**Background**

We make handling equipment and sell it through dealers, who fit it to small assembly and test cells. They need a three-axis gantry robot that stands on a table, picks parts from a tray and places them. The tray lies on the table under the robot. The servo drives and controls stand in a separate cabinet and are not part of this job.

**Goals**

- Working volume 300 mm front to back, 500 mm across and 250 mm in height.
- Payload 10 kg with the tool, its centre of mass up to 50 mm ahead of the mounting face.
- 500 mm/s on both horizontal axes, reached within 0.1 s, and 250 mm/s on the vertical one.
- Repeatability within 0.05 mm.
- Trays 480 mm wide and 70 mm high must stay clear of everything except the tool.
- The load must not drop when power fails.

**Constraints**

- 120 robots a year.
- At most 1,050 mm wide, 950 mm deep and 800 mm high, with motors and cables, in every position. At most 60 kg.
- It stands on a flat table plate that can be reached from below.
- 220 V servo drives. All cables end at one place on the robot and connect by plugs. No motor's power plug may fit another axis.
- The user's own 5 mm tool cable and 4 mm air tube must be able to run to the tool.
- Dry indoor use, with dust and small chips falling from above. The robot must be lubricated without being opened.
- The robot, without cabinet, should cost no more than 5,500 euros to make, for a dealer's list price near 12,000 euros.

The designer's answer:

**What the loads come to**

With the payload, beam, vertical axis, feet and chains, I take 40 kg moving front to back (X). Reaching 500 mm/s in 0.1 s is 5 m/s², so X needs 200 N. Across (Y) about 18 kg moves, which needs 90 N. The vertical axis (Z) holds payload and slide, 11 kg or 108 N. The payload pulls 98 N at 50 mm ahead of the tool face. These are small forces, so stiffness and room decide more than strength.

**Two bases and a beam on edge**

An arm on a single base would leave one side of the table free. With 18 kg (177 N) at 619 mm, the beam section below would sag 177 × 619³ / (3 × 69,000 × 3.0 million) = 0.068 mm, more than the whole repeatability. Carried at both ends over 700 mm it sags 0.006 mm. Laid flat, the same body is only 32.5 mm deep and would sag at least 0.055 mm, so it stands on edge.

The bases stand 700 mm apart. That leaves 565 mm between their faces and 541 mm beside the X sensors, enough for the 480 mm tray.

**One drive for two bases**

A second X screw and servo would stop the beam from racking, but would cost a drive and need synchronising. I drive the left base only. With the carriage fully right, the moving mass is centred about 0.45 m from the screw, so 200 N gives 90 N m. If the left base takes it alone, its blocks, 126 mm apart on two rails, see 90 / 0.126 / 2 = 360 N each. That is little for size 15 blocks.

The right base has rails but no screw. With no nut to clear it is 10 mm lower, and a 10 mm riser makes up the height.

**A vertical module that stays put**

If the whole Z module moved, its top would rise from 695 to 945 mm, past the 800 mm limit. So its body is bolted to the Y slider and only a slide carrying the tool runs along it. Its foot is 86 mm above the table and the screw heads under it 84 mm, clear of the 70 mm trays.

One size 12 rail with two blocks keeps the body at 58 × 46 mm.

**Screws, bearings and motors**

Toothed belts would be cheaper along the axes, but they stretch under load, and Z would fall with a broken belt. I use rolled ball screws: 20 × 10 for X and Y, 12 × 5 for Z. At 3,000 rpm they give 500 and 250 mm/s.

Whirling limits the Y screw's speed. Over 743 mm, fixed at one end and supported at the other, a 17 mm root gives 15.1 × 10⁷ × 17 / 743² = 4,650 rpm with a fifth in hand. A 16 mm screw, with about 13 mm at the root, would still allow about 3,550, but be only about 0.6 times as stiff.

- **X:** rotor and screw, about 0.00021 kg m², need 0.66 N m to reach speed in 0.1 s, and the moving mass 0.35 N m. The 750 W servo gives 2.39 N m.
- **Y:** the same sum is about 0.7 N m, and the 600 W servo gives 1.91 N m.
- **Z:** holding takes 108 × 0.005 / 2π = 0.09 N m. The 100 W servo and its brake each give 0.32 N m.

Each screw is held at its motor end by a matched back-to-back pair of angular contact bearings, and floats at the other. Ground spacers between both the inner and the outer rings keep the pair's preload. X and Y share bearing block, support block, retainer, spacers and collar.

At peak, X pulls with 4,050 N. In one direction the bearing block bears on the ends of the two rail shoulders, 8.5 × 3.5 mm each: 4,050 / 59.5 = 68 MPa. In the other, its screws hold it by friction and the motor seat backs it up.

**Where the motors go**

The X servo stands in line behind its base, on a jaw coupling. That makes 830 mm, which the depth limit allows, and saves a belt.

In line, the Y servo would lie in the path of the X cable chain's upper run and bring the width to about 1,040 mm. It is folded back above the beam instead, on a 15 mm belt between two 24-tooth pulleys. Their centres are 115 mm apart, so the belt is 2 × 115 + 24 × 5 = 350 mm, a stock length.

**Keeping chips out**

Bellows would take up stroke. Each wide module has a rigid cover with a slot along each edge. The slider's web passes down through the slot and round a ledge on the side cover, with 1 mm gaps. A folded hood covers the slider.

Two cross drillings in each wide slider feed its blocks and, on driven ones, the nut. Their nipples are jogged behind a 7 mm port in the side cover. Z has two oil holes in its body, and a port for its nut's nipple.

**Made for 120 a year**

- **Extrusion, 6063-T6:** bodies, side covers, covers and sensor rails. Nine dies are a one-off, and they give troughs, hollows and screw ports that would otherwise be milled along the full length. Only seats, ends and holes are machined.
- **Milling, 6061-T6:** sliders, end blocks, feet, and motor and bearing seats. These need true faces and bores, and castings would need patterns and the same machining.
- **Laser cutting and bending, stainless 304:** hoods, trays, flags and brackets, with no tooling. Flat lids, the Z cover and clamp bars are cut from 5052-H32.
- **Turning, C45:** spacers, collars and the retainers of X and Y, with ground faces on the spacers and collars.

Steel bodies would be stiffer, but at nearly three times the density would break the 60 kg limit.

**Cables and switches**

One chain runs beside the left base and one behind the beam. Their links, 50 mm wide inside, hold the robot's leads, and the strain reliefs have two spare ways for the user's cable and tube. Everything ends in one panel at the rear, at nine sockets and an earth screw. The three power sockets are coded differently. The encoder and sensor sockets are all M12, so they need no more room than like ones would, but each has its own coding or number of poles and takes only its own plug.

Each axis has two limit forks and a home fork. A limit goes dark 1 mm past the stroke. Polyurethane bumpers stand 20 mm past it on X, 8 mm on Y and at least 3.5 mm on Z.

**Assembly and service**

On the wide modules, rails go against their shoulders first, then blocks, slider, screw and bearings. On Z, the screw, slider and head are joined on the bench and go in from the top as one. The nut floats 0.2 mm each way in its seat. Its flange is tightened only when both bearings are fast, so it centres on the screw. Covers, motor and sensors complete each driven module, which can be run in alone.

The closed bases are screwed down from under the table. The left one sits on two dowels. The right one is tightened last, after the gantry has run it parallel. The X and Z coupling screws are reached through windows under small lids.

**Check against the brief**

- **Working volume:** met, 300 × 500 × 250 mm.
- **Payload:** met by calculation at rest and in normal moves. At rest it asks 98 × 0.098 = 9.6 N m in pitch of the Z rail, where one block alone takes about 36. Speeding up across, it asks 10 × 5 × 0.098 = 5 N m in roll of the Z rail, which takes an estimated 76.
- **Speed and acceleration:** met by calculation.
- **Repeatability:** to be tested, above all at the right end of the beam, which is not driven.
- **Trays:** met, with 541 mm free width and 84 mm height.
- **Power failure:** met, the brake holds more than three times the load.
- **Size:** met, about 945 of 1,050 mm wide, about 840 of 950 deep with the gantry against its front bumpers, 695 of 800 high.
- **Mass:** 53 kg by estimate, to be weighed.
- **Table:** met, each base has a flat underside with eight M6 threads for screws from below.
- **Supply and plugs:** 220 V is met, all three servos are made for it. One place for all cables is met. Plugs for all of them are missed by the earth lead, which is screwed on. An earth shouldn't pull out like a plug, so I ask the buyer to allow the screw. Power plugs that fit one axis only are met, at the panel and at the motors. With like plugs on the X and Y servos their cables could be swapped, and with a swapped encoder an axis can run away. So the Y servo is ordered with its power and encoder plugs in a second coding, and the panel's encoder and sensor plugs differ by axis too.
- **Tool cable and tube:** met as far as the carriage, missed from there to the tool. Over the Z stroke they hang in a free loop that the user has to guide. A small drag chain from the carriage to the Z slide must carry them there, clear of the trays; its room has to be worked out. The model below still lacks this chain and can't be released without it.
- **Dust:** to be tested. The slots are laid out for falling chips, not coolant.
- **Lubrication:** to be tested on X and Y, where the gap round each nut is not sealed and may let grease escape. The ports take only a slim nozzle. It must be about 130 mm long at the left base, where the chain tray lies in front of the port, and angled at the beam, whose port faces down 117 mm above the table. Met on Z. On top of the flange the nut's nipple would lie behind the cover, so it sits in the flange's edge, 2 mm clear of the body's wall. With the slide jogged to 200 mm above its lowest point, it stands behind a 7 mm port in the body's right side.
- **Cost:** not costed. Whether it keeps to 5,500 euros has to be worked out from suppliers' prices before release. The single X drive, rolled screws, shared bearing parts and extrusions serve it.

Three weak spots remain:

- **Z rail in a crash:** its two blocks take an estimated 76 N m in roll. Rated Y thrust against an obstacle asks 1,020 × 0.048 = 49 N m at the tool face, but 100 N m at a point 50 mm ahead of it, and peak thrust asks three times as much. So the Y drive's torque limit has to be set to 60% of rated torque for all moves, which is done in the cabinet. That leaves 612 × 0.098 = 60 N m, and 1.15 N m at the motor for the 0.7 that speeding up takes. Stops keep the full torque. The shock of the moving masses comes on top, so a crash at speed can still damage the rail. This stays open: the shock has to be worked out, and the buyer asked whether a breakaway tool mount should guard the rail.
- **Y stopping room:** a stop at rated thrust takes about 10 mm, more than the 8 mm available, so near the ends the bumpers finish it. To avoid that, the cabinet must be set to brake at peak thrust from the limit fork on, 1 mm past the stroke, which takes up to 4 mm more.
- **Bearing blocks:** at peak thrust toward the motor they rely partly on screw friction, which has to be tested.

design.py (build123d, millimetres) builds the pieces and their assembly, and ends with product, the parts list, where each made piece names the folder of its shop programs. Part 1 of 4:

FILE: design.py
"""Three-axis gantry robot of four covered linear modules: X along the two bases, Y along the beam, Z upright."""

import math
from collections import defaultdict, namedtuple
from functools import cache

from build123d import *


X, Y, Z = Vector(1, 0, 0), Vector(0, 1, 0), Vector(0, 0, 1)

# ---------------------------------------------------------------- screws
PITCH = {2.5: 0.45, 3: 0.5, 4: 0.7, 5: 0.8, 6: 1.0}
CLEAR = {2.5: 2.9, 3: 3.4, 4: 4.5, 5: 5.5, 6: 6.6}
COUNTERBORE = {2.5: 5, 3: 6.5, 4: 8, 5: 9.5, 6: 11}
CAP_HEAD = {2.5: (4.5, 2), 3: (5.5, 2.5), 4: (7, 3), 5: (8.5, 4), 6: (10, 5)}  # ISO 4762: head, key
CLINCH_HOLE = 5.4  # self-clinching nut M4
Dowel = namedtuple("Dowel", "d length sunk slot seat")  # how deep it is driven in; the mate's slot length and depth
DOWEL, LONG_DOWEL, Z_DOWEL = Dowel(5, 16, 10, 7, 7), Dowel(5, 26, 10, 7, 7), Dowel(4, 10, 6, 5, 5)
LEAD_IN, REAM_STOCK, REAM_RUN_OUT = 0.5, 0.3, 1.5

# ---------------------------------------------------------------- wide modules
# A module's frame: x across, y from the idle end toward the motor, z = 0 on the cover's face.
Module = namedtuple("Module", "name width height wall corner end slider hood blocks pad pad_hole pose ports top_port rails sensors sensor_z flag")
LEFT = Module("X", width=150, height=76, wall=3, corner=4, end=606, slider=166, hood=200, blocks=63, pad=70, pad_hole=63, pose=312,
              ports=((50, 6), (66, 6)), top_port=66, rails=(161, 390, 512), sensors=(159, 366, 495), sensor_z=-20, flag=24)
RIGHT = Module("Guide", width=120, height=66, wall=2, corner=2, end=580, slider=130, hood=160, blocks=38, pad=60, pad_hole=54, pose=312,
               ports=((24, 12),), top_port=56, rails=(), sensors=(), sensor_z=0, flag=0)
BEAM = Module("Y", width=120, height=76, wall=2, corner=2, end=782, slider=166, hood=200, blocks=63, pad=60, pad_hole=54, pose=406,
              ports=((24, 6),), top_port=56, rails=(154, 572), sensors=(137, 576, 608), sensor_z=-11, flag=-18)
BASE_SPACING = 700
BEAM_FACE, BEAM_Z = 268, 177
# Where a slider's working stroke starts, its length, and the room to brake between each of its ends and the bumper
Travel = namedtuple("Travel", "start stroke over")
X_TRAVEL, Y_TRAVEL, Z_TRAVEL = Travel(153, 300, 20), Travel(141, 500, 8), Travel(90, 250, 3.5)

END_PLATE, MOTOR_PLATE, PLATE_STEP = 8, 12, 2.5
DECK = -45  # the side covers' lower edge
RIM, SEAT = -43.5, -47  # the body's top, and the seats of rails and end blocks milled into it
COVER_PLAY = 0.2
TROUGH, FLOOR = 24, 10  # half-width and floor of the nut's trough
CHAMBER_X, GUIDE_CHAMBER_X, DECK_WALL = (30, 52), (30, 46), 9  # hollow under each rail
PORT_THREAD = 15
GROOVE = 4  # between the left base's body and its side covers
# The closed bases are screwed down from under the table: the left one on two dowels, the right one last, once the gantry has run it parallel.
TABLE_HOLES_X, TABLE_HOLES_Y, TABLE_THREAD, TABLE_DOWELS_Y = {LEFT: 58, RIGHT: 52}, (70, 220, 370, 520), 12, (145, 445)  # M6 and 5 H7
LIP_X, LIP_Z, LEDGE_X, LEDGE_Z = 46, -9, 39, -7  # the side cover's lip and its labyrinth ledge
TOP_PORT_Z, TOP_PORT_THREAD = -4.5, 9.5
LIP_SCREW_X, LIP_SCREW_Y = 50.5, 12
COVER_W, COVER_T = 82, 1.5
RIBS_X, RIB_W, RIB_Z = (-19, -12, 12, 19), 3, -5.5  # stiffening ribs under the cover
CLAMP_W, CLAMP_L, CLAMP_T, CLAMP_SCREW_X = 86, 22, 4, 27
GAP = 1  # between a wide slider and its covers
RIB_GROOVES = [(a - RIB_W / 2 - GAP, b + RIB_W / 2 + GAP) for a, b in (RIBS_X[:2], RIBS_X[2:])]

RAIL_X = 40
Guide = namedtuple("Guide", "width height pitch screw head_seat top under block_w block_l steel_l holes thread")
GUIDE_15 = Guide(15, 12.5, 60, 4, 7.2, top=24, under=4.5, block_w=34, block_l=57, steel_l=40, holes=(26, 26), thread=6)  # EG15
GUIDE_12 = Guide(12, 8, 25, 3, 3.5, top=13, under=3, block_w=27, block_l=45, steel_l=32, holes=(20, 20), thread=3.5)  # MGN12H

SLIDER_UNDER, SLIDER_PLATE, SLIDER_HALF, SLIDER_FLANK = SEAT + GUIDE_15.top, -19, 57, 48
SLIDER_FRONT = -LEFT.slider / 2  # of all three, so that both bases meet their front bumpers together
DATUM_X, DATUM_Z = (12, RAIL_X - GUIDE_15.block_w / 2), SLIDER_UNDER - 3  # the shoulder that one row of blocks is set against
WING_TOP, PAD_TOP, PAD_L, PAD_HOLE_Y = 15.5, 21, 90, 38
KEEL_X, KEEL_L, KEEL_Z, FLANGE_PLAY = (-22, DATUM_X[1]), 50, -63, 0.2  # the nut's seat
HOOD_TOP, HOOD_T, HOOD_PLAY = 18, 1, 0.05
HOOD_END_Z = CLAMP_T + GAP  # its ends pass over the clamp bars
HOOD_SCREW_Y, HOOD_SCREW_Z = {LEFT: 77, RIGHT: 59, BEAM: 69}, 8  # the beam's stand clear of the holes through its wings
# Greasing: the slider is jogged until each of its two nipples stands behind the port in the side cover.
GREASE_PORT_Y, GREASE_PORT_D, GREASE_Z, GREASE_THREAD, GREASE_FEED_D, BLOCK_INLET_Y = 200, 7, -14.5, 6.5, 3.5, 24
NIPPLE_THREAD, GREASE_PLUG_PROUD = 5, 1

AXIS_Z = -34  # ball screw 20 x 10
SCREW_D, SCREW_LEAD, JOURNAL, DRIVE_END, DRIVE_END_L = 20, 10, 15, 12, 22
NUT_D, NUT_FLANGE, NUT_FLATS, NUT_FLANGE_T, NUT_PCD = 36, 58, 44, 10, 47  # DIN 69051 form B
NUT_ANGLES = (45, 90, 135, 225, 270, 315)
# Each nut floats in its seat and centres on its screw; its flange is tightened once both bearings are fast, with the slider near the fixed one.
NUT_FLOAT = 0.2
NUT_SEAT = NUT_D + 2 * NUT_FLOAT
BEARING_D, BEARING_W, RING_W = 32, 9, 2  # 7002 pair and floating 6002
BLOCK_HALF, BLOCK_CROWN, BLOCK_KEEL, BLOCK_KEEL_Z, REGISTER_PLAY = 54, 34, 22, -55, 0.05
SUPPORT_L, FIXED_L, FIXED_LIP = 22, 30, 5
HOLD_X, HOLD_SEAT, FIXED_HOLD_Y = 41, -31, (7, 23)  # the end blocks' screws
FLOAT_Y, FLOAT_BORE = 19, 18
RETAINER_D, RETAINER_T, RETAINER_BORE, RETAINER_PCD, RETAINER_GAP = 52, 5, 27, 42, 0.7
COLLAR_D, COLLAR_L, LOCKNUT_L = 20, 11, 8
PAIR_END = FIXED_LIP + 2 * BEARING_W + RING_W
THREAD_END = PAIR_END + COLLAR_L + LOCKNUT_L + 1
# From 500 mm/s four bumpers take the 15 J of X in 6 mm, and two the 10 J of Y in 7 mm; metal would meet at 11.5.
BUMPER_X, BUMPER_Z, BUMPER_D, BUMPER_L, BUMPER_STUD = 31, -15, 16, 20, 6

# ---------------------------------------------------------------- servos, couplings and the belt
Servo = namedtuple("Servo", "frame length flange pilot pilot_l pcd screw angles shaft shaft_l seam")
CORNERS = (45, 135, 225, 315)
X_SERVO = Servo(80, 140, 8, 70, 3, 90, 6, CORNERS, 19, 35, seam=100)  # 80 mm servo flange
Y_SERVO = Servo(60, 172, 8, 50, 3, 70, 5, CORNERS, 14, 30, seam=121)  # 60 mm servo flange
Z_SERVO = Servo(42, 115, 5, 30, 2.5, 46, 4, (135, 315), 8, 25, seam=80)  # 40 mm class servo flange
Coupling = namedtuple("Coupling", "d hub jaws screw screw_l screw_x seat")
X_COUPLING = Coupling(40, 19, 12, 5, 16, 14, 5)
Z_COUPLING = Coupling(20, 8.5, 8, 2.5, 8, 6.8, 2.5)
SEAT_L, SEAT_BORE, SEAT_WINDOW, SEAT_WINDOW_Y = 84, 54, (44, 50, 9), 43  # the X motor's seat
SEAT_LID, SEAT_LID_SCREWS = (64, 60, 1.5), (54, 50)
BELT_CENTRES, BELT_W, BELT_BACK, BELT_TAKE_UP = 115, 15, 1.7, 4  # HTD 350-5M
PULLEY_TEETH, PULLEY_D, PULLEY_FLANGE, PULLEY_L, SET_SCREW_Z = 24, 37.06, 44, 21, 9
PILOT_SLOT = Y_SERVO.pilot + 0.2
MOTOR_NUT_RECESS, MOTOR_NUT_SUNK = 12, 3  # the servo's nuts lie below the belt's edge
KEY_W, KEY_L, KEY_DEPTH = 4, 16, 2.5  # DIN 6885
HOUSING_TOP, BELT_COVER_DEPTH, STANDOFF_L = 164, 46, 45
BELT_COVER_NOTCH = (3, 9, 10)
STANDOFFS = ((-46, -24), (-46, -56), (155, -12), (155, -64))  # they carry the belt cover
JACK_HOLES = ((155, -26), (155, -50))  # M4, for the jack that tensions the belt
NAME_PLATE, NAME_PLATE_Z, END_LABEL, LABEL_SUNK = (24, 42), -45, (30, 44), 0.3

# ---------------------------------------------------------------- Z module
# Its frame: x across, y upward from its foot, z = 0 on its back.
Z_W, Z_H, Z_BOTTOM = 58, 46, 86
Z_PLATE, Z_FOOT_L, Z_END, Z_STEP, Z_TOP = 4, 16, 429, 473, 494
Z_POSE = 140
Z_LIP, Z_WALL, Z_FLOOR, Z_SEAT, Z_AXIS = 20, 3, 6, 5, 29
Z_PORTS = [(s * 24, z) for s in (-1, 1) for z in (5.5, 40)]
Z_GROOVES = (7, 35.5)
Z_OIL_HOLES_Y, Z_OIL_HOLE_Z, Z_OIL_HOLE_D = (370, 420), 14, 3.5
Z_GREASE_PORT_Y, Z_NIPPLE_PROUD = 333, 2  # the nut's nipple stands behind the port with the slide 200 above its lowest point
Z_DOWEL_X, Z_DOWEL_Z, Z_BACK_DOWELS_Y = 18, 5.5, (36, 236)
Z_RAIL_START, Z_RAIL_L, Z_BLOCKS = 18, 400, (-34, 12)
Z_SLIDER_NOSE, Z_DATUM_H = -57, 2  # the slider runs on behind the cover, and has a shoulder for its blocks
Z_COVER_W, Z_COVER_END, Z_COVER_SCREW_X, Z_COVER_SCREWS_Y = 32, 442, 11.5, (8.5, 437)
Z_LID_W, Z_LID_T, Z_LID_SCREW = 52, 4, (18, 464)
Z_CLAMP = (37, 12, 1.5)
Z_SLIDER_L, Z_PAD_X, Z_PAD_L, Z_PAD_TOP, Z_WING_TOP, Z_WEB = 80, 18, 50, 58, 53.5, (16.75, 19.25)
Z_HOOD_L, Z_HOOD_TOP, Z_HOOD_SCREW = 84, 10, (33, 4.2)
Z_BLOCK_SCREW_SEAT = 35
TOOL_X, TOOL_SCREW_Y, TOOL_DOWEL_Y = 23.5, 19, 7
TOOL_HOLE_DEPTH = 7
Z_SCREW_D, Z_LEAD, Z_JOURNAL, Z_DRIVE_END = 12, 5, 8, 6  # ball screw 12 x 5
Z_NUT_D, Z_NUT_L, Z_NUT_FLANGE, Z_NUT_FLATS, Z_NUT_FLANGE_T, Z_NUT_PCD = 24, 24, 40, 25, 6, 32
Z_NUT_PILOT, Z_NUT_PILOT_L = 20, 4
Z_NUT_SEAT = Z_NUT_PILOT + 2 * NUT_FLOAT
Z_NUT_ANGLES = (30, 150, 210, 330)
Z_BEARING_D, Z_BEARING_W, Z_RING_W, Z_COLLAR_L, Z_LOCKNUT_L = 22, 7, 1, 6, 6.5  # 708 pair
Z_PAIR = Z_END - RETAINER_GAP
Z_PAIR_END = Z_PAIR + 2 * Z_BEARING_W + Z_RING_W
Z_THREAD_END, Z_SCREW_END = 457, 466.5
Z_FLOAT_D, Z_FLOAT_W, Z_FLOAT_Y = 16, 5, 8  # 688
Z_RETAINER, Z_RETAINER_SCREWS = (38, 28, 10), (31, 10)
Z_BUFFER_D, Z_UPPER_BUFFER, Z_LOWER_BUFFER, Z_BUFFER_SEAT = 24, 12.5, 15, 2
Z_UPPER_BUFFER_BORE, Z_LOWER_BUFFER_BORE = Z_SCREW_D + 3, Z_FLOAT_D + 1  # the lower one passes over the 688 as the foot goes on
Z_WINDOW_W, Z_WINDOW_Y, Z_WINDOW_R, Z_WINDOW_FLOOR, Z_HEAD_GRIP = 27, (447, 472), 7, 16, 40
Z_LIP_BORE, Z_COUPLING_BORE, Z_FLOAT_BORE, Z_SLIDER_BORE, Z_RETAINER_BORE = 18, 24, 10, 14, 14
Z_RECESS_W, Z_RECESS_Y, Z_RECESS_R = 38, (Z_END - 10, Z_COVER_END + 1), 3.5  # takes the cover's end

# ---------------------------------------------------------------- feet and adapter
FOOT_L, FOOT_T, FOOT_HIGH, RISER_T = 96, 19, 100, LEFT.height - RIGHT.height
FOOT_Z = LEFT.height + PAD_TOP
BEAM_END, BEAM_BACK = (BASE_SPACING + RIGHT.width) / 2, BEAM_FACE + BEAM.height
FOOT_BACK = LEFT.pose + FOOT_L / 2
FOOT_SCREWS_X = {LEFT: (-10, 46), RIGHT: (-22, 22)}  # into the beam's back
FOOT_SCREWS_Z = (136, 165, 186)
FOOT_SEAT_W, FOOT_INSET = 28, {LEFT: 16, RIGHT: 28}
PAD_SCREW_SEAT = 10
ADAPTER_T, ADAPTER_L, ADAPTER_WING = 16, 270, 62
ADAPTER_SCREW_X, ADAPTER_SCREWS_Y, ADAPTER_GRIP = 17.5, (18, 93, 168, 218), 11
CARRIAGE_X, ADAPTER_BACK = BEAM_END - BEAM.pose, BEAM_FACE - PAD_TOP

# ---------------------------------------------------------------- sensors
SENSOR_RAIL_W, SENSOR_RAIL_H, SENSOR_RAIL_FLOOR, SENSOR_RAIL_LIP = 12, 10, 4, 2.5
SENSOR_RAIL_L, SHORT_RAIL_L, SENSOR_RAIL_END, SENSOR_RAIL_SINK = 120, 80, 5, 8
SENSOR_RIB_T, SENSOR_RIB_W = 5, 6  # the wall behind the sensor rails
SENSOR_HOLES, SENSOR_TAB, SENSOR_H, SENSOR_TIP, SENSOR_TAIL = 19, 2.5, 13.4, 16, 14  # T-shaped fork sensor, 5 mm slot
Z_SENSOR_RAILS, Z_SENSORS, Z_SENSOR_Z, Z_FLAG_Y = (88, 342), (84.5, 327, 358.5), 28, 6.5
# Every limit fork goes dark 1 past the working stroke, and stays dark until the bumpers are squeezed flat.
# Those of Y stand closer together than its stroke, so each has a blade of its own: the right one stands on spacers, in a second lane.
SENSOR_SPACER = (7, 3.2, 10)
Flag = namedtuple("Flag", "holes drop blades")  # each blade: from, to, reach
FLAG_Z, Z_FLAG_Z, FLAG_T, FLAG_BACK, FLAG_LEDGE = 14, 54, 1, (4, -7.5), 7
SLOT_OUT = SENSOR_RAIL_H + SENSOR_H / 2
X_FLAG = Flag(12, 25, ((-17, 17, LEFT.width / 2 - LEFT.pad + SLOT_OUT),))
Y_FLAG = Flag(16, 16, ((-38, -16, SLOT_OUT), (15, 37, SLOT_OUT + SENSOR_SPACER[2])))
Z_FLAG = Flag(13, 17, ((-11, 11, SLOT_OUT),))
FLAGS = {LEFT: X_FLAG, BEAM: Y_FLAG}
HUB_W, HUB_L, HUB_H, HUB_SCREWS = 38, 56, 24, 36
HUB_PORTS, HUB_PLUG_D, HUB_PLUG = ((-13.5, 6.5), (-4.5, 18.5), (4.5, 6.5), (13.5, 18.5)), 10, 14  # M8 plugs in two rows, 15 apart
Y_HUB_Y, Y_HUB_Z, Z_HUB_Y = 224, 107, 290
HUB_PLATE_SCREWS_Y = (290, 334)
TIE_MOUNTS_X, TIE_MOUNT_Y, TIES_X = (157, -148), 328, (-341, -355)

# ---------------------------------------------------------------- drag chains, trays and brackets
LINK_PITCH, LINK_W, LINK_H, LINK_ROOM, LINK_BEND = 25, 64, 23, (50, 18), 36
CHAIN_END_L, CHAIN_END_SCREW, CHAIN_END_FOOT = 35, (24, 15), 12
# links in all, those that never lift, those up to the middle of the bend, the bend's radius, the moving pin's height over the fixed one, where both lie along the axis, and the bend's side
Chain = namedtuple("Chain", "name links still lower radius rise fixed_pin moving_pin side")
X_CHAIN, Y_CHAIN = Chain("X", 21, 1, 9, 65, 144, 300, 382, -1), Chain("Y", 33, 14, 23, 43, 95, -305, 20, 1)
# each cable's place across its chain, and its diameter
LANES = {X_CHAIN: ((-15, 6), (-8, 5), (-1, 6), (6, 5), (13, 5), (20, 5), (-21.5, 4)), Y_CHAIN: ((10, 5), (0, 5), (-10, 6), (20, 4))}
TOOL_LANES, TOOL_LANE_Z = {X_CHAIN: ((9.5, 5), (16.5, 4)), Y_CHAIN: ((5, 5), (15, 4))}, 5.5  # free for the user's tool cable and air tube
RELIEF_T, RELIEF_TAB = 4, (2, 14)  # the strain relief inserts
Z_OUTLETS_X, Z_OUTLET_OUT, Z_PLUG_L, Z_CLIP_Y = (-1, 12), 16, 22, 395  # the Z servo's power and encoder cables
TRAY_T, TRAY_BRACKET_T, BRACKET_T = 1.5, 3, 4
X_TRAY_W, X_TRAY_Y, X_TRAY_Z, X_TRAY_RIM = 104, (90, 700), 3, 14
X_TRAY_FLANGE, X_TRAY_SCREWS_Y, X_TRAY_SCREW_Z = 26, (120, 350, 580), 19
X_GUARD_Y, X_GUARD_Z, X_GUARD_WINDOW = (160, 430), (41, 86), (182, 330)
X_GUARD_PORT_D = 12  # lets the grease gun through
PANEL_T, PANEL_CHEEK, PANEL_PLAY = 2, 48, 0.2
PANEL_H, SOCKET_PITCH, SOCKET_ROWS = 108, 32, {"sensor": 32, "encoder": 60, "power": 92}
Connector = namedtuple("Connector", "thread outside length")
M17, M12 = Connector(17, 22, 50), Connector(12, 15, 40)
CONNECTORS, POWER_KEYS = {"sensor": M12, "encoder": M12, "power": M17}, {"X": 0, "Y": 80, "Z": 160}  # each motor's plug has its own coding
SOCKET_L, PLUG_THREAD, M12_KEYS = 14, 7, {"A": 0, "B": 180, "X": 90}
EARTH_WASHER, LUG_T, LUG_BARREL, LUG_L = (8, 4.3, 0.5), 0.8, 5.6, 16
EARTH_TAB = ((-390, -340), (-6, 30))  # on the Y tray's floor
X_CHAIN_X, Y_CHAIN_Y = -484, 381
Y_TRAY_W, Y_TRAY_H, Y_TRAY_X, Y_TRAY_Z, Y_TRAY_NOTCH = 72, 22, (-345, 357), 237, 314
TRAY_BRACKETS_X, TRAY_BRACKET_W, TRAY_BRACKET_HOLES, TRAY_SCREW_Z = (-251, 49, 289), 40, 22, 218
X_BRACKET_X, X_BRACKET_L, X_BRACKET_SCREWS_X, X_BRACKET_SCREW_Z = (-516, -368), 62, (-396, -378), 191
Y_BRACKET_W, Y_BRACKET_HOLES, Y_BRACKET_SCREW_Z = 52, 30, 335


# ================================================================ features used by many pieces
def at(point, z_dir=Z, x_dir=None):
    """The place whose z axis points along z_dir."""
    return Plane(point, x_dir or (Y if abs(Vector(z_dir).X) > 0.9 else X), z_dir).location


def both(x):
    return (-x, x)


def circle_of(pcd, angles):
    return [(pcd / 2 * math.cos(math.radians(a)), pcd / 2 * math.sin(math.radians(a))) for a in angles]


def slab(xs, ys, zs, mode=Mode.ADD):
    """A box between two values on each axis."""
    with Locations((sum(xs) / 2, sum(ys) / 2, sum(zs) / 2)):
        Box(*(abs(b - a) for a, b in (xs, ys, zs)), mode=mode)


def patch(xs, ys, radius=0, mode=Mode.ADD):
    """A rectangle between two values on each axis of the sketch."""
    width, height = abs(xs[1] - xs[0]), abs(ys[1] - ys[0])
    with Locations((sum(xs) / 2, sum(ys) / 2)):
        RectangleRounded(width, height, radius, mode=mode) if radius else Rectangle(width, height, mode=mode)


def outline(points, mode=Mode.ADD):
    """A polygon through the points, whichever way round they run."""
    area = sum(a[0] * b[1] - b[0] * a[1] for a, b in zip(points, [*points[1:], points[0]]))
    Polygon(*(points if area > 0 else points[::-1]), align=None, mode=mode)


def symmetric(half):
    """A polygon from its right half."""
    outline([*half, *((-x, y) for x, y in half[::-1])])


def boss(d, length, point=(0, 0, 0), way=Z, mode=Mode.ADD):
    with Locations(at(point, way)):
        Cylinder(d / 2, length, align=(Align.CENTER, Align.CENTER, Align.MIN), mode=mode)


def drilled(d, depth, normal, points):
    with Locations(*(at(p, normal) for p in points)):
        Hole(d / 2, depth)


def tapped(size, depth, normal, points):
    """Blind threads; the tap drill goes three pitches deeper."""
    drilled(size, depth, normal, points)
    drilled(size - PITCH[size], depth + 3 * PITCH[size], normal, points)


def counterbored(size, sunk, depth, normal, points):
    with Locations(*(at(p, normal) for p in points)):
        CounterBoreHole(CLEAR[size] / 2, COUNTERBORE[size] / 2, sunk, depth)


def countersunk(size, depth, points):
    """For ISO 10642 heads."""
    with Locations(*points):
        CounterSinkHole(CLEAR[size] / 2, 1.12 * size, depth, 90)


def seat_bore(d, depth, normal, points):
    """H7 bores with a lead-in."""
    with Locations(*(at(p, normal) for p in points)):
        Hole(d / 2, depth)
        Cone(d / 2, d / 2 + LEAD_IN, LEAD_IN, align=(Align.CENTER, Align.CENTER, Align.MAX), mode=Mode.SUBTRACT)


def dowel_holes(pin, depth, normal, points):
    """Blind, so that a dowel can't wander; the drill goes deeper than the reamer."""
    seat_bore(pin.d, depth, normal, points)
    drilled(pin.d - REAM_STOCK, depth + REAM_RUN_OUT, normal, points)


def dowel_seats(pin, normal, hole, slot, depth=None):
    """In the mating face: a reamed hole that locates, and a slot in line with it that clocks."""
    dowel_holes(pin, depth or pin.seat, normal, [hole])
    with BuildSketch(Plane(slot, Vector(slot) - Vector(hole), normal), mode=Mode.PRIVATE) as section:
        SlotOverall(pin.slot, pin.d)
    extrude(section.sketch, -(depth or pin.seat), mode=Mode.SUBTRACT)


def folded(plane, points, t):
    """The section of a sheet with square bends of inner radius t. The points follow one face; the metal lies on their left."""
    face = [Vector(p) for p in points]
    lefts = [Z.cross((b - a).normalized()) * t for a, b in zip(face, face[1:])]
    back = [p + a + b for p, a, b in zip(face, [Vector(), *lefts], [*lefts, Vector()])]
    with BuildSketch(plane, mode=Mode.PRIVATE) as section:
        outline([(p.X, p.Y) for p in face + back[::-1]])
        for k in range(1, len(face) - 1):
            inner, outer = (back[k], face[k]) if lefts[k - 1].cross(lefts[k]).Z > 0 else (face[k], back[k])
            fillet(section.vertices().sort_by_distance(inner)[0], t)
            fillet(section.vertices().sort_by_distance(outer)[0], 2 * t)
    return section.sketch


def turned(profile):
    """The half section of a round piece, from (diameter, z) points."""
    with BuildSketch(Plane.XZ, mode=Mode.PRIVATE) as section:
        outline([(d / 2, z) for d, z in profile])
    return section.sketch


def across(y=0):
    """The plane of a module's section at y."""
    return Plane.XZ.offset(-y)


# ================================================================ hole patterns that two pieces share
def neck(m):
    """Half-width of the body inside the side covers."""
    return m.width / 2 - m.wall - COVER_PLAY


def far_block(m):
    """Where the block at the far end begins."""
    return m.end - (SUPPORT_L if m is RIGHT else FIXED_L)


def rail_span(m):
    return END_PLATE + SUPPORT_L + GAP, far_block(m) - GAP


def rail_holes(guide, start, end):
    count = int((end - start - guide.pitch / 2) // guide.pitch) + 1
    return [(start + end) / 2 + guide.pitch * (k - (count - 1) / 2) for k in range(count)]


def block_holes(guide, centres):
    return [(x + dx, y + dy) for x, y in centres for dx in both(guide.holes[0] / 2) for dy in both(guide.holes[1] / 2)]


def block_centres(m):
    return [(x, y) for x in both(RAIL_X) for y in both(m.blocks)]


def hold_downs(m):
    far = [SUPPORT_L / 2] if m is RIGHT else FIXED_HOLD_Y
    return [(x, y) for y in [END_PLATE + SUPPORT_L / 2, *(far_block(m) + v for v in far)] for x in both(HOLD_X)]


def clamps_y(m):
    return END_PLATE + CLAMP_L / 2, far_block(m) + CLAMP_L / 2


def body_ports(m, y):
    return [(s * x, y, z - m.height) for x, z in m.ports for s in both(1)]


def top_ports(m, y):
    return [(x, y, TOP_PORT_Z) for x in both(m.top_port)]


def pad_screws(m, z):
    return [(x, y, z) for x in both(m.pad_hole) for y in both(PAD_HOLE_Y)]


def pad_dowels(m, z):
    return [(x, 0, z) for x in both(m.pad_hole)]


def table_holes(m):
    return [(x, y, -m.height) for x in both(TABLE_HOLES_X[m]) for y in TABLE_HOLES_Y]


def grease_ways(m, side):
    """The mouths of a slider's two cross drillings."""
    return [(side * SLIDER_FLANK, y, GREASE_Z) for y in both(m.blocks - BLOCK_INLET_Y)]


def grease_port(m):
    """In the side cover, which is turned end for end on the nipples' side."""
    return m.width / 2, END_PLATE + m.end - GREASE_PORT_Y, GREASE_Z


def round_axis(pcd, angles, y, axis_z=AXIS_Z, x=0):
    return [(x + u, y, axis_z + v) for u, v in circle_of(pcd, angles)]


def base_x(m):
    return BASE_SPACING / 2 * (1 if m is RIGHT else -1)


def sensor_rail_screws(centres, length):
    return [c + y for c in centres for y in both(length / 2 - SENSOR_RAIL_END)]


def tray_screws_x():
    return [x + dx for x in TRAY_BRACKETS_X for dx in both(TRAY_BRACKET_HOLES / 2)]


def z_ports(y):
    return [(x, y, z) for x, z in Z_PORTS]


def z_end_dowels(y):
    return [(x, y, Z_DOWEL_Z) for x in both(Z_DOWEL_X)]


def z_back_dowels(z):
    return [(-Z_DOWEL_X, y, z) for y in Z_BACK_DOWELS_Y]


def z_retainer_screws(y):
    return [(x, y, Z_AXIS + z) for x in both(Z_RETAINER_SCREWS[0] / 2) for z in both(Z_RETAINER_SCREWS[1] / 2)]


def z_lid_screws(z):
    return [(s * x, y, z) for x, y in ((Z_COVER_SCREW_X, Z_COVER_SCREWS_Y[1]), Z_LID_SCREW) for s in both(1)]


def adapter_screws(z):
    return [(x, y, z) for x in both(ADAPTER_SCREW_X) for y in ADAPTER_SCREWS_Y]


def seat_lid_screws(y, z):
    return [(x, y + v, z) for x in both(SEAT_LID_SCREWS[0] / 2) for v in both(SEAT_LID_SCREWS[1] / 2)]


X_TRAY_X = -(BASE_SPACING + LEFT.width) / 2
X_CHAIN_Z, Y_CHAIN_Z = (z + TRAY_T + CHAIN_END_FOOT for z in (X_TRAY_Z, Y_TRAY_Z))
X_BRACKET_Z = X_CHAIN_Z + X_CHAIN.rise + CHAIN_END_FOOT
Y_BRACKET_Z = Y_CHAIN_Z + Y_CHAIN.rise + CHAIN_END_FOOT
PANEL_X, PANEL_HALF = X_TRAY_X - X_TRAY_W / 2, X_TRAY_W / 2 - TRAY_T - PANEL_PLAY
EARTH = Vector(PANEL_X - PANEL_HALF, X_TRAY_Y[1] - 20, 42)
SOCKETS = {(axis, kind): Vector(PANEL_X + k * SOCKET_PITCH, X_TRAY_Y[1], z)
           for kind, z in SOCKET_ROWS.items() for k, axis in enumerate("ZYX" if kind == "sensor" else "YZX", -1)}
# The studs of the bonding leads: z out of the sheet, x along the lug
STUDS = {"X tray": [at((X_TRAY_X - X_TRAY_W + TRAY_T, X_GUARD_Y[1] - 15, X_TRAY_FLANGE), X, -Y)],
         "X chain bracket": [at((x, FOOT_BACK + 25, X_BRACKET_Z + BRACKET_T), Z, Y) for x in (-445, -425)],
         "Y tray": [at((EARTH_TAB[0][0] + 10, Y_CHAIN_Y + y, Y_TRAY_Z + TRAY_T), Z, way) for y, way in ((4, -X), (20, X))],
         "Y chain bracket": [at((CARRIAGE_X, Z_HUB_Y + 40, Y_BRACKET_Z), -Z, -X)]}
TABLE_DOWELS = [(TABLE_HOLES_X[LEFT], y, -LEFT.height) for y in TABLE_DOWELS_Y]
Z_OIL_HOLES = [(Z_W / 2, y, Z_OIL_HOLE_Z) for y in Z_OIL_HOLES_Y]


def stud_holes(piece, origin=(0, 0, 0), under=0):
    """Where a sheet's studs stand from its origin; under is a depth below their face."""
    return [(place * Pos(0, 0, -under)).position - origin for place in STUDS[piece]]


# ================================================================ made pieces of the wide modules
def body_section(m):
    """The extrusion: a trough for the nut, a chamber under each rail, and screw ports."""
    bottom = -m.height
    with BuildSketch(across(END_PLATE), mode=Mode.PRIVATE) as section:
        patch(both(neck(m)), (bottom, RIM))
        if m is LEFT:
            patch(both(m.width / 2), (bottom, DECK - GROOVE))
        fillet(section.vertices(), 0.4)
        patch(both(TROUGH - 6 if m is RIGHT else TROUGH), (bottom + FLOOR, 0), 2, Mode.SUBTRACT)
        for s in both(1):
            patch([s * x for x in (GUIDE_CHAMBER_X if m is RIGHT else CHAMBER_X)], (bottom + (5 if m is RIGHT else FLOOR + 1), SEAT - DECK_WALL), 2, Mode.SUBTRACT)
            if m is LEFT:
                patch((s * 65, s * 70), (bottom + 13, bottom + 24), 2, Mode.SUBTRACT)
        with Locations(*((x, z) for x, _, z in body_ports(m, 0))):
            Circle((5 - PITCH[5]) / 2, mode=Mode.SUBTRACT)
    return section.sketch


RAIL_SEAT = (RAIL_X - GUIDE_15.width / 2, BLOCK_HALF + REGISTER_PLAY)


def wide_body(m):
    span, bottom = (END_PLATE, m.end), -m.height
    with BuildPart() as body:
        extrude(body_section(m), m.end - END_PLATE, dir=Y)
        # The seats' inner flanks are the rails' shoulders, their outer flanks the end blocks' register
        for s in both(1):
            slab([s * x for x in RAIL_SEAT], span, (SEAT, 0), Mode.SUBTRACT)
        # The shoulders are cut away under the end blocks; the bearing block bears on their ends with the screw's pull
        for seat in ((END_PLATE, rail_span(m)[0]), (far_block(m), m.end)):
            slab(both(RAIL_X), seat, (SEAT, 0), Mode.SUBTRACT)
        drilled(4, DECK_WALL, Z, [(x, y, SEAT) for x in both(RAIL_X) for y in rail_holes(GUIDE_15, *rail_span(m))])
        drilled(5, DECK_WALL, Z, [(x, y, SEAT) for x, y in hold_downs(m)])
        drilled(5, PORT_THREAD, Y, body_ports(m, END_PLATE) + body_ports(m, m.end))
        if m is LEFT:
            dowel_seats(DOWEL, -Z, *TABLE_DOWELS)
            drilled(4, 6, -X, [(-m.width / 2, y, bottom + X_TRAY_SCREW_Z) for y in X_TRAY_SCREWS_Y])
        if m is not BEAM:
            tapped(6, TABLE_THREAD, -Z, table_holes(m))
        if m is BEAM:
            feet = [base_x(base) + x for base in (LEFT, RIGHT) for x in FOOT_SCREWS_X[base]]
            drilled(6, FLOOR + 1, -Z, [(z - BEAM_Z, BEAM_END - x, bottom) for x in feet for z in FOOT_SCREWS_Z])
            drilled(4, FLOOR + 1, -Z, [(TRAY_SCREW_Z - BEAM_Z, BEAM_END - x, bottom) for x in tray_screws_x()])
    return body.part


def make_x_body():
    return wide_body(LEFT)


def make_guide_body():
    return wide_body(RIGHT)


def make_y_body():
    return wide_body(BEAM)


def side_cover_section(m):
    """The extrusion: a wall, a lip with a screw port, and the ledge under the slot."""
    out = m.width / 2
    with BuildSketch(across(END_PLATE), mode=Mode.PRIVATE) as section:
        outline([(out, DECK), (out, -m.corner), (out - m.corner, 0), (LIP_X, 0), (LIP_X, LEDGE_Z), (LEDGE_X, LEDGE_Z),
                 (LEDGE_X, LIP_Z), (out - m.wall, LIP_Z), (out - m.wall, DECK)])
        if m.rails:
            patch((out - SENSOR_RIB_T, out), (m.sensor_z - SENSOR_RIB_W / 2, LIP_Z))
        patch((LIP_X + 2, m.top_port - 3.2), (LIP_Z, -3), mode=Mode.SUBTRACT)
        fillet(section.vertices(), 0.5)
        with Locations((m.top_port, TOP_PORT_Z)):
            Circle((4 - PITCH[4]) / 2, mode=Mode.SUBTRACT)
    return section.sketch


def side_cover(m):
    """One piece serves both sides, so the sensors can go on either."""
    with BuildPart() as cover:
        extrude(side_cover_section(m), m.end - END_PLATE, dir=Y)
        drilled(4, TOP_PORT_THREAD, Y, [(m.top_port, y, TOP_PORT_Z) for y in (END_PLATE, m.end)])
        drilled(GREASE_PORT_D, SENSOR_RIB_T + 1, X, [grease_port(m)])
        if m is not LEFT:
            drilled(CLEAR[4], 4, Z, [(LIP_SCREW_X, y, 0) for y in (END_PLATE + LIP_SCREW_Y, m.end - LIP_SCREW_Y)])
        if m.rails:
            drilled(3, SENSOR_RIB_T, X, [(m.width / 2, y, m.sensor_z) for y in sensor_rail_screws(m.rails, SENSOR_RAIL_L)])
    return cover.part


def make_x_side_cover():
    return side_cover(LEFT)


def make_guide_side_cover():
    return side_cover(RIGHT)


def make_y_side_cover():
    return side_cover(BEAM)


def cover_section():
    with BuildSketch(across(END_PLATE), mode=Mode.PRIVATE) as section:
        patch(both(COVER_W / 2), (-COVER_T, 0))
        for x in RIBS_X:
            patch((x - RIB_W / 2, x + RIB_W / 2), (RIB_Z, -COVER_T))
        fillet(section.vertices(), 0.5)
    return section.sketch


def top_cover(m):
    with BuildPart() as cover:
        extrude(cover_section(), m.end - END_PLATE - GAP, dir=Y)
        drilled(CLEAR[4], COVER_T, Z, [(x, y, 0) for x in both(CLAMP_SCREW_X) for y in clamps_y(m)])
    return cover.part


def make_x_cover():
    return top_cover(LEFT)


def make_guide_cover():
    return top_cover(RIGHT)


def make_y_cover():
    return top_cover(BEAM)


def make_clamp_bar():
    with BuildPart() as bar:
        with BuildSketch():
            RectangleRounded(CLAMP_W, CLAMP_L, 1)
        extrude(amount=CLAMP_T)
        countersunk(4, CLAMP_T, [(x, 0, CLAMP_T) for x in both(CLAMP_SCREW_X)])
    return bar.part


def end_plate(m):
    """It follows the outline of body and side covers."""
    out = m.width / 2
    with BuildPart() as plate:
        with BuildSketch(across()) as section:
            symmetric([(out, -m.height), (out, 0)])
            for s in both(1):
                if m is LEFT:
                    with Locations((s * out, DECK - GROOVE / 2)):
                        SlotOverall(2 * GROOVE, GROOVE, mode=Mode.SUBTRACT)
                else:
                    patch((s * (out - PLATE_STEP), s * (out + 5)), (-m.height - 5, DECK), 2, Mode.SUBTRACT)
            corners = section.vertices().group_by(Axis.Y)
            fillet(corners[0] + corners[-1], 2)
        extrude(amount=END_PLATE, dir=Y)
        counterbored(5, 5, END_PLATE, -Y, body_ports(m, 0))
        drilled(CLEAR[4], END_PLATE, -Y, top_ports(m, 0))
    return plate.part


def make_x_end_plate():
    return end_plate(LEFT)


def make_guide_end_plate():
    return end_plate(RIGHT)


def make_y_end_plate():
    return end_plate(BEAM)


def end_block(length, hold_y, keel):
    """What all end blocks share. They sit in the body's register and carry cover, side covers and bumpers; y = 0 faces the slider."""
    with BuildPart(mode=Mode.PRIVATE) as block:
        with BuildSketch(across()):
            patch(both(BLOCK_HALF), (SEAT, LIP_Z))
            patch(both(BLOCK_CROWN), (LIP_Z, -COVER_T))
            if keel:
                patch(both(BLOCK_KEEL), (BLOCK_KEEL_Z, SEAT))
            for groove in RIB_GROOVES:
                patch(groove, (RIB_Z - GAP, 0), mode=Mode.SUBTRACT)
        extrude(amount=length, dir=Y)
        counterbored(5, LIP_Z - HOLD_SEAT, LIP_Z - SEAT, Z, [(x, y, LIP_Z) for x in both(HOLD_X) for y in hold_y])
        tapped(4, 8, Z, [(x, CLAMP_L / 2, -COVER_T) for x in both(CLAMP_SCREW_X)])
        tapped(4, 8.5, Z, [(x, length - LIP_SCREW_Y, LIP_Z) for x in both(LIP_SCREW_X)])
        tapped(4, 7.5, -Y, [(x, 0, BUMPER_Z) for x in both(BUMPER_X)])
    return block.part


def make_cover_block():
    return end_block(SUPPORT_L, [SUPPORT_L / 2], keel=False)


def make_support_block():
    with BuildPart() as block:
        add(end_block(SUPPORT_L, [SUPPORT_L / 2], keel=True))
        seat_bore(BEARING_D, FLOAT_BORE, -Y, [(0, 0, AXIS_Z)])  # the 6002's outer ring floats in it
    return block.part


def make_bearing_block():
    with BuildPart() as block:
        add(end_block(FIXED_L, FIXED_HOLD_Y, keel=True))
        seat_bore(BEARING_D, FIXED_L - FIXED_LIP, Y, [(0, FIXED_L, AXIS_Z)])  # 7002 pair
        drilled(RETAINER_BORE, FIXED_L, Y, [(0, FIXED_L, AXIS_Z)])
        tapped(4, 10, Y, round_axis(RETAINER_PCD, CORNERS, FIXED_L))
    return block.part


RETAINER_SPIGOT = FIXED_L + RETAINER_GAP - PAIR_END
RETAINER_PROFILE = [(BEARING_D - 1.05, RETAINER_SPIGOT), (BEARING_D - 0.05, RETAINER_SPIGOT - LEAD_IN), (BEARING_D - 0.05, 0),
                    (RETAINER_D - 0.05, 0), (RETAINER_D - 0.05, LEAD_IN - RETAINER_T), (RETAINER_D - 1.05, -RETAINER_T)]


def make_retainer():
    """Its spigot clamps the outer rings; its rim is the pilot of the motor seat or motor plate."""
    with BuildPart() as retainer:
        revolve(turned([*RETAINER_PROFILE, (RETAINER_BORE, -RETAINER_T), (RETAINER_BORE, RETAINER_SPIGOT)]), Axis.Z)
        drilled(CLEAR[4], RETAINER_T, -Z, [(x, y, -RETAINER_T) for x, y in circle_of(RETAINER_PCD, CORNERS)])
    return retainer.part


def sleeve(outer, bore, length):
    with BuildPart() as ring:
        revolve(turned([(bore, 0), (outer, 0), (outer, length), (bore, length)]), Axis.Z)
    return ring.part


SPACER_RING = (BEARING_D - 0.2, RETAINER_BORE, RING_W)
COLLAR = (COLLAR_D, JOURNAL + 0.1, COLLAR_L)
Z_SPACER_RING = (Z_BEARING_D - 0.2, Z_LIP_BORE, Z_RING_W)
Z_COLLAR = (12, Z_JOURNAL + 0.1, Z_COLLAR_L)
# Ground to the width of the outer spacer, so that the locknut clamps a solid stack and the matched pair keeps its own preload
INNER_SPACER, Z_INNER_SPACER = (*COLLAR[:2], RING_W), (*Z_COLLAR[:2], Z_RING_W)


def make_spacer_ring():
    return sleeve(*SPACER_RING)


def make_inner_spacer():
    return sleeve(*INNER_SPACER)


def make_z_inner_spacer():
    return sleeve(*Z_INNER_SPACER)


def make_collar():
    return sleeve(*COLLAR)


def make_z_spacer_ring():
    return sleeve(*Z_SPACER_RING)


def make_z_collar():
    return sleeve(*Z_COLLAR)


WEB_IN, WEB_OUT, SLIDER_NECK, SLIDER_BACK = COVER_W / 2 + GAP, LIP_X - GAP, LEDGE_X - GAP, -COVER_T - GAP


def wing(pad):
    """Half-width of a slider under its hood."""
    return pad - HOOD_T - HOOD_PLAY


def datum_end(m):
    """On a driven slider the shoulder serves the front block, and the nut's keel the rear one."""
    return m.slider / 2 if m is RIGHT else GUIDE_15.steel_l / 2 - m.blocks


def slider(m):
    """A plate on four blocks. Two webs wind round the cover's edges and carry the wings with the mounting pads."""
    half = m.slider / 2
    with BuildPart() as part:
        with BuildSketch(across(SLIDER_FRONT)):
            symmetric([(SLIDER_HALF, SLIDER_UNDER), (SLIDER_HALF, SLIDER_PLATE), (SLIDER_FLANK, SLIDER_PLATE), (SLIDER_FLANK, LIP_Z - GAP),
                       (SLIDER_NECK, LIP_Z - GAP), (SLIDER_NECK, LEDGE_Z + GAP), (WEB_OUT, LEDGE_Z + GAP), (WEB_OUT, GAP),
                       (wing(m.pad), GAP), (wing(m.pad), WING_TOP), (WEB_IN, WING_TOP), (WEB_IN, SLIDER_BACK)])
            for groove in RIB_GROOVES:
                patch(groove, (RIB_Z - GAP, 0), mode=Mode.SUBTRACT)
        extrude(amount=half - SLIDER_FRONT, dir=Y)
        if m is RIGHT:
            slab(both(m.pad), (SLIDER_FRONT, -half), (SLIDER_BACK, WING_TOP), Mode.SUBTRACT)  # its nose stays under the cover
        slab(DATUM_X, (SLIDER_FRONT, datum_end(m)), (DATUM_Z, SLIDER_UNDER))
        for s in both(1):
            slab((s * LIP_X, s * m.pad), both(PAD_L / 2), (GAP, PAD_TOP))
            tapped(3, 6, X * s, [(s * wing(m.pad), y, HOOD_SCREW_Z) for y in both(HOOD_SCREW_Y[m])])
        tapped(6, 12, Z, pad_screws(m, PAD_TOP))
        dowel_holes(DOWEL, DOWEL.sunk, Z, pad_dowels(m, PAD_TOP))
        # Block screws: the inner ones are sunk, the outer ones are reached through the wings
        holes = block_holes(GUIDE_15, block_centres(m))
        counterbored(4, WING_TOP - SLIDER_PLATE, WING_TOP - SLIDER_UNDER, Z, [(x, y, WING_TOP) for x, y in holes])
        if m is not RIGHT:
            face = half - NUT_FLANGE_T
            slab(KEEL_X, (face - KEEL_L, face), (KEEL_Z, SLIDER_UNDER))
            slab(both(NUT_FLATS / 2 + FLANGE_PLAY), (face, half), (KEEL_Z, 0), Mode.SUBTRACT)
            seat_bore(NUT_SEAT, KEEL_L + GAP, Y, [(0, face, AXIS_Z)])
            tapped(6, 12, Y, round_axis(NUT_PCD, NUT_ANGLES, face))
            tapped(3, 6, X, [(m.pad, m.flag + y, FLAG_Z) for y in both(FLAGS[m].holes / 2)])
        # Grease ways: each feeds two blocks from above, and the rear one opens into the nut's seat too
        for s in both(1):
            drilled(6, GREASE_THREAD, X * s, grease_ways(m, s))
            drilled(GREASE_FEED_D, GREASE_Z - SLIDER_UNDER, -Z, [(s * RAIL_X, y, SLIDER_UNDER) for _, y, _ in grease_ways(m, s)])
        drilled(6 - PITCH[6], 2 * SLIDER_FLANK, X, grease_ways(m, 1))
    return part.part


def make_x_slider():
    return slider(LEFT)


def make_guide_slider():
    return slider(RIGHT)


def make_y_slider():
    return slider(BEAM)


def folded_lid(half_w, half_l, top, sides, ends):
    """A sheet with its sides and ends turned down to those heights, and its corners relieved."""
    relief = 2.5 * HOOD_T
    with BuildPart(mode=Mode.PRIVATE) as lid:
        for plane, a, b, bottom in ((Plane.XZ, half_w, half_l, sides), (Plane.YZ, half_l, half_w, ends)):
            extrude(folded(plane, [(a, bottom), (a, top), (-a, top), (-a, bottom)], HOOD_T), b - relief, both=True)
    return lid.part


def hood(half_w, half_l, top, end_z, pad_x, pad_l, screw_y, screw_z):
    """The slider's dust shield, notched for the pads."""
    with BuildPart() as part:
        add(folded_lid(half_w, half_l, top, GAP, end_z))
        with BuildSketch():
            for s in both(1):
                patch((s * (pad_x - GAP), s * (half_w + 5)), both(pad_l / 2 + GAP), 1)
        extrude(amount=top, mode=Mode.SUBTRACT)
        drilled(CLEAR[3], HOOD_T, X, [(x, y, screw_z) for x in both(half_w) for y in both(screw_y)])
    return part.part


def wide_hood(m):
    return hood(m.pad, m.hood / 2, HOOD_TOP, HOOD_END_Z, LIP_X, PAD_L, HOOD_SCREW_Y[m], HOOD_SCREW_Z)


def make_x_hood():
    return wide_hood(LEFT)


def make_guide_hood():
    return wide_hood(RIGHT)


def make_y_hood():
    return wide_hood(BEAM)


def make_z_hood():
    return hood(Z_W / 2, Z_HOOD_L / 2, Z_HOOD_TOP, GAP, Z_PAD_X, Z_PAD_L, *Z_HOOD_SCREW)


SEAT_TOP = AXIS_Z + X_SERVO.frame / 2


def make_x_motor_seat():
    """The left base's rear plate and the coupling's housing in one"""
    with BuildPart() as seat:
        slab(both(LEFT.width / 2), (0, MOTOR_PLATE), (-LEFT.height, 0))
        slab(both(X_SERVO.frame / 2), (0, SEAT_L), (-LEFT.height, SEAT_TOP))
        seat_bore(RETAINER_D, MOTOR_PLATE, -Y, [(0, 0, AXIS_Z)])
        drilled(SEAT_BORE, SEAT_L - MOTOR_PLATE, Y, [(0, SEAT_L, AXIS_Z)])
        seat_bore(X_SERVO.pilot, X_SERVO.pilot_l + 1, Y, [(0, SEAT_L, AXIS_Z)])
        with BuildSketch(Plane.XY.offset(AXIS_Z)):
            with Locations((0, SEAT_WINDOW_Y)):
                RectangleRounded(*SEAT_WINDOW)
        extrude(amount=X_SERVO.frame / 2, mode=Mode.SUBTRACT)
        tapped(6, 14, Y, round_axis(X_SERVO.pcd, CORNERS, SEAT_L))
        tapped(3, 6, Z, seat_lid_screws(SEAT_WINDOW_Y, SEAT_TOP))
        drilled(CLEAR[5], MOTOR_PLATE, -Y, body_ports(LEFT, 0))
        drilled(CLEAR[4], MOTOR_PLATE, -Y, top_ports(LEFT, 0))
    return seat.part


def make_x_seat_lid():
    with BuildPart() as lid:
        with BuildSketch():
            RectangleRounded(*SEAT_LID[:2], 3)
        extrude(amount=SEAT_LID[2])
        drilled(CLEAR[3], SEAT_LID[2], Z, seat_lid_screws(0, SEAT_LID[2]))
    return lid.part


def make_y_motor_plate():
    """Shuts the beam's left end and carries the folded servo in slots, which set the belt's tension."""
    with BuildPart() as plate:
        with BuildSketch(across()):
            patch((-BEAM.width / 2, HOUSING_TOP), (-BEAM.height, 0), 1.5)
            patch((-BEAM.width, PLATE_STEP - BEAM.width / 2), (-BEAM.width, DECK + 5), 7, Mode.SUBTRACT)  # clears the foot's seat
            with Locations((BELT_CENTRES, AXIS_Z)):
                SlotCenterToCenter(BELT_TAKE_UP, PILOT_SLOT, mode=Mode.SUBTRACT)
                with Locations(*circle_of(Y_SERVO.pcd, CORNERS)):
                    SlotCenterToCenter(BELT_TAKE_UP, CLEAR[5], mode=Mode.SUBTRACT)
        extrude(amount=MOTOR_PLATE, dir=Y)
        with BuildSketch(across(MOTOR_PLATE)):
            with Locations((BELT_CENTRES, AXIS_Z)), Locations(*circle_of(Y_SERVO.pcd, CORNERS)):
                SlotCenterToCenter(BELT_TAKE_UP, MOTOR_NUT_RECESS)
        extrude(amount=MOTOR_NUT_SUNK, dir=-Y, mode=Mode.SUBTRACT)
        seat_bore(RETAINER_D, MOTOR_PLATE, -Y, [(0, 0, AXIS_Z)])
        drilled(CLEAR[5], MOTOR_PLATE, -Y, body_ports(BEAM, 0))
        drilled(CLEAR[4], MOTOR_PLATE, -Y, top_ports(BEAM, 0))
        drilled(4, MOTOR_PLATE, -Y, [(x, 0, z) for x, z in STANDOFFS + JACK_HOLES])
    return plate.part


HOUSING_MID = ((HOUSING_TOP - BEAM.width / 2 + PLATE_STEP + GAP) / 2, -BEAM.height / 2)


def make_belt_cover():
    """A box that shuts the belt in on all sides."""
    with BuildPart() as cover:
        add(folded_lid(HOUSING_TOP - HOUSING_MID[0], BEAM.height / 2, BELT_COVER_DEPTH, 0.5, 0.5))
        drilled(CLEAR[4], HOOD_T, Z, [(x - HOUSING_MID[0], HOUSING_MID[1] - z, BELT_COVER_DEPTH) for x, z in STANDOFFS])
        with Locations((-BEAM.top_port - HOUSING_MID[0], HOUSING_MID[1] - TOP_PORT_Z)):
            Box(*BELT_COVER_NOTCH, mode=Mode.SUBTRACT)  # over the side cover's screw
    return cover.part

# ================================================================ made pieces of the Z module
def z_body_section():
    out, rib = Z_W / 2, Z_SENSOR_Z - SENSOR_RIB_W / 2
    with BuildSketch(across(Z_PLATE), mode=Mode.PRIVATE) as section:
        symmetric([(out, 0), (out, Z_H - 1.5), (out - 1.5, Z_H), (Z_LIP, Z_H), (Z_LIP, 36), (out - SENSOR_RIB_T, 33),
                   (out - SENSOR_RIB_T, rib), (out - Z_WALL, rib - 2), (out - Z_WALL, 11), (14.2, 11), (14.2, Z_FLOOR)])
        fillet(section.vertices(), 0.5)
        with Locations(*((x, z) for x in both(out) for z in Z_GROOVES)):
            Circle(0.8, mode=Mode.SUBTRACT)
        with Locations(*Z_PORTS):
            Circle((4 - PITCH[4]) / 2, mode=Mode.SUBTRACT)
    return section.sketch


Z_RAIL_SEAT = (-GUIDE_12.width / 2, GUIDE_12.width / 2 + 1)


def make_z_body():
    with BuildPart() as body:
        extrude(z_body_section(), Z_END - Z_PLATE, dir=Y)
        slab(Z_RAIL_SEAT, (Z_PLATE, Z_END), (Z_SEAT, Z_FLOOR), Mode.SUBTRACT)
        drilled(3, Z_SEAT, Z, [(0, y, Z_SEAT) for y in rail_holes(GUIDE_12, Z_RAIL_START, Z_RAIL_START + Z_RAIL_L)])
        drilled(4, 11, -Z, adapter_screws(0))
        drilled(4, PORT_THREAD, Y, z_ports(Z_PLATE) + z_ports(Z_END))
        for normal, y in ((-Y, Z_PLATE), (Y, Z_END)):
            seat_bore(Z_DOWEL.d, Z_DOWEL.sunk, normal, z_end_dowels(y))
        dowel_holes(Z_DOWEL, Z_DOWEL.sunk, -Z, z_back_dowels(0))
        drilled(Z_OIL_HOLE_D, Z_WALL, X, Z_OIL_HOLES)
        drilled(GREASE_PORT_D, SENSOR_RIB_T + 1, X, [(Z_W / 2, Z_GREASE_PORT_Y, Z_AXIS)])
        drilled(3, SENSOR_RIB_T, -X, [(-Z_W / 2, y, Z_SENSOR_Z) for y in sensor_rail_screws(Z_SENSOR_RAILS, SHORT_RAIL_L)])
    return body.part


def make_z_foot():
    """The lower end plate, with the floating bearing's seat."""
    with BuildPart() as foot:
        with BuildSketch(across()):
            patch(both(Z_W / 2), (0, Z_H), 1.5)
        extrude(amount=Z_PLATE, dir=Y)
        with BuildSketch(across()):
            patch(both(Z_LIP - 0.4), (12, Z_H - COVER_T), 1.5)
        extrude(amount=Z_FOOT_L, dir=Y)
        drilled(Z_BUFFER_D, Z_BUFFER_SEAT, Y, [(0, Z_FOOT_L, Z_AXIS)])
        seat_bore(Z_FLOAT_D, Z_FLOAT_BORE, Y, [(0, Z_FOOT_L - Z_BUFFER_SEAT, Z_AXIS)])  # the 688 floats in it, and its circlip turns clear below
        dowel_seats(Z_DOWEL, Y, *z_end_dowels(Z_PLATE))
        drilled(CLEAR[4], Z_PLATE, -Y, z_ports(0))
        tapped(3, 6, Z, [(x, Z_COVER_SCREWS_Y[0], Z_H - COVER_T) for x in both(Z_COVER_SCREW_X)])
    return foot.part


def make_z_head():
    """Bearing housing and motor seat in one; the window behind the lid reaches locknut and coupling."""
    with BuildPart() as head:
        slab(both(Z_W / 2), (Z_END, Z_TOP), (0, Z_H))
        slab(both(Z_W / 2), (Z_STEP, Z_TOP), (Z_H, Z_H + Z_LID_T))
        with BuildSketch(Plane.XY.offset(Z_H)):
            patch(both(Z_RECESS_W / 2), Z_RECESS_Y, Z_RECESS_R)
        extrude(amount=-COVER_T, mode=Mode.SUBTRACT)
        with BuildSketch(Plane.XY.offset(Z_H)):
            patch(both(Z_WINDOW_W / 2), Z_WINDOW_Y, Z_WINDOW_R)
        extrude(amount=Z_WINDOW_FLOOR - Z_H, mode=Mode.SUBTRACT)
        seat_bore(Z_BEARING_D, Z_PAIR_END - Z_END, -Y, [(0, Z_END, Z_AXIS)])  # 708 pair
        drilled(Z_LIP_BORE, 26, -Y, [(0, Z_END, Z_AXIS)])
        seat_bore(Z_SERVO.pilot, Z_SERVO.pilot_l + 1, Y, [(0, Z_TOP, Z_AXIS)])
        drilled(Z_COUPLING_BORE, 30, Y, [(0, Z_TOP, Z_AXIS)])
        counterbored(4, Z_TOP - Z_END - Z_HEAD_GRIP, Z_TOP - Z_END, Y, z_ports(Z_TOP))
        tapped(4, 10.5, Y, round_axis(Z_SERVO.pcd, Z_SERVO.angles, Z_TOP, Z_AXIS))
        tapped(3, 7, -Y, z_retainer_screws(Z_END))
        dowel_seats(Z_DOWEL, -Y, *z_end_dowels(Z_END))
        tapped(3, 7, Z, z_lid_screws(Z_H))
    return head.part


def make_z_lid():
    with BuildPart() as lid:
        with BuildSketch():
            patch(both(Z_LID_W / 2), (Z_END, Z_STEP - 0.5), 1)
        extrude(amount=Z_LID_T)
        countersunk(3, Z_LID_T, z_lid_screws(Z_LID_T))
    return lid.part


def make_z_retainer():
    """Clamps the outer rings, and holds the upper buffer."""
    with BuildPart() as retainer:
        with BuildSketch():
            RectangleRounded(*Z_RETAINER[:2], 3)
            Circle(Z_RETAINER_BORE / 2, mode=Mode.SUBTRACT)
            with GridLocations(*Z_RETAINER_SCREWS, 2, 2):
                Circle(CLEAR[3] / 2, mode=Mode.SUBTRACT)
        extrude(amount=Z_RETAINER[2])
        drilled(Z_BUFFER_D, Z_BUFFER_SEAT, Z, [(0, 0, Z_RETAINER[2])])
    return retainer.part


def make_z_cover():
    with BuildPart() as cover:
        slab(both(Z_COVER_W / 2), (Z_PLATE + 0.5, Z_COVER_END), (0, COVER_T))
        drilled(CLEAR[3], COVER_T, Z, [(x, y, COVER_T) for x in both(Z_COVER_SCREW_X) for y in Z_COVER_SCREWS_Y])
    return cover.part


def make_z_clamp_plate():
    with BuildPart() as plate:
        with BuildSketch():
            RectangleRounded(*Z_CLAMP[:2], 1)
            with Locations(*((x, 0) for x in both(Z_COVER_SCREW_X))):
                Circle(CLEAR[3] / 2, mode=Mode.SUBTRACT)
        extrude(amount=Z_CLAMP[2])
    return plate.part


Z_SLIDER_UNDER, Z_SLIDER_BACK = Z_SEAT + GUIDE_12.top, Z_H - COVER_T - GAP
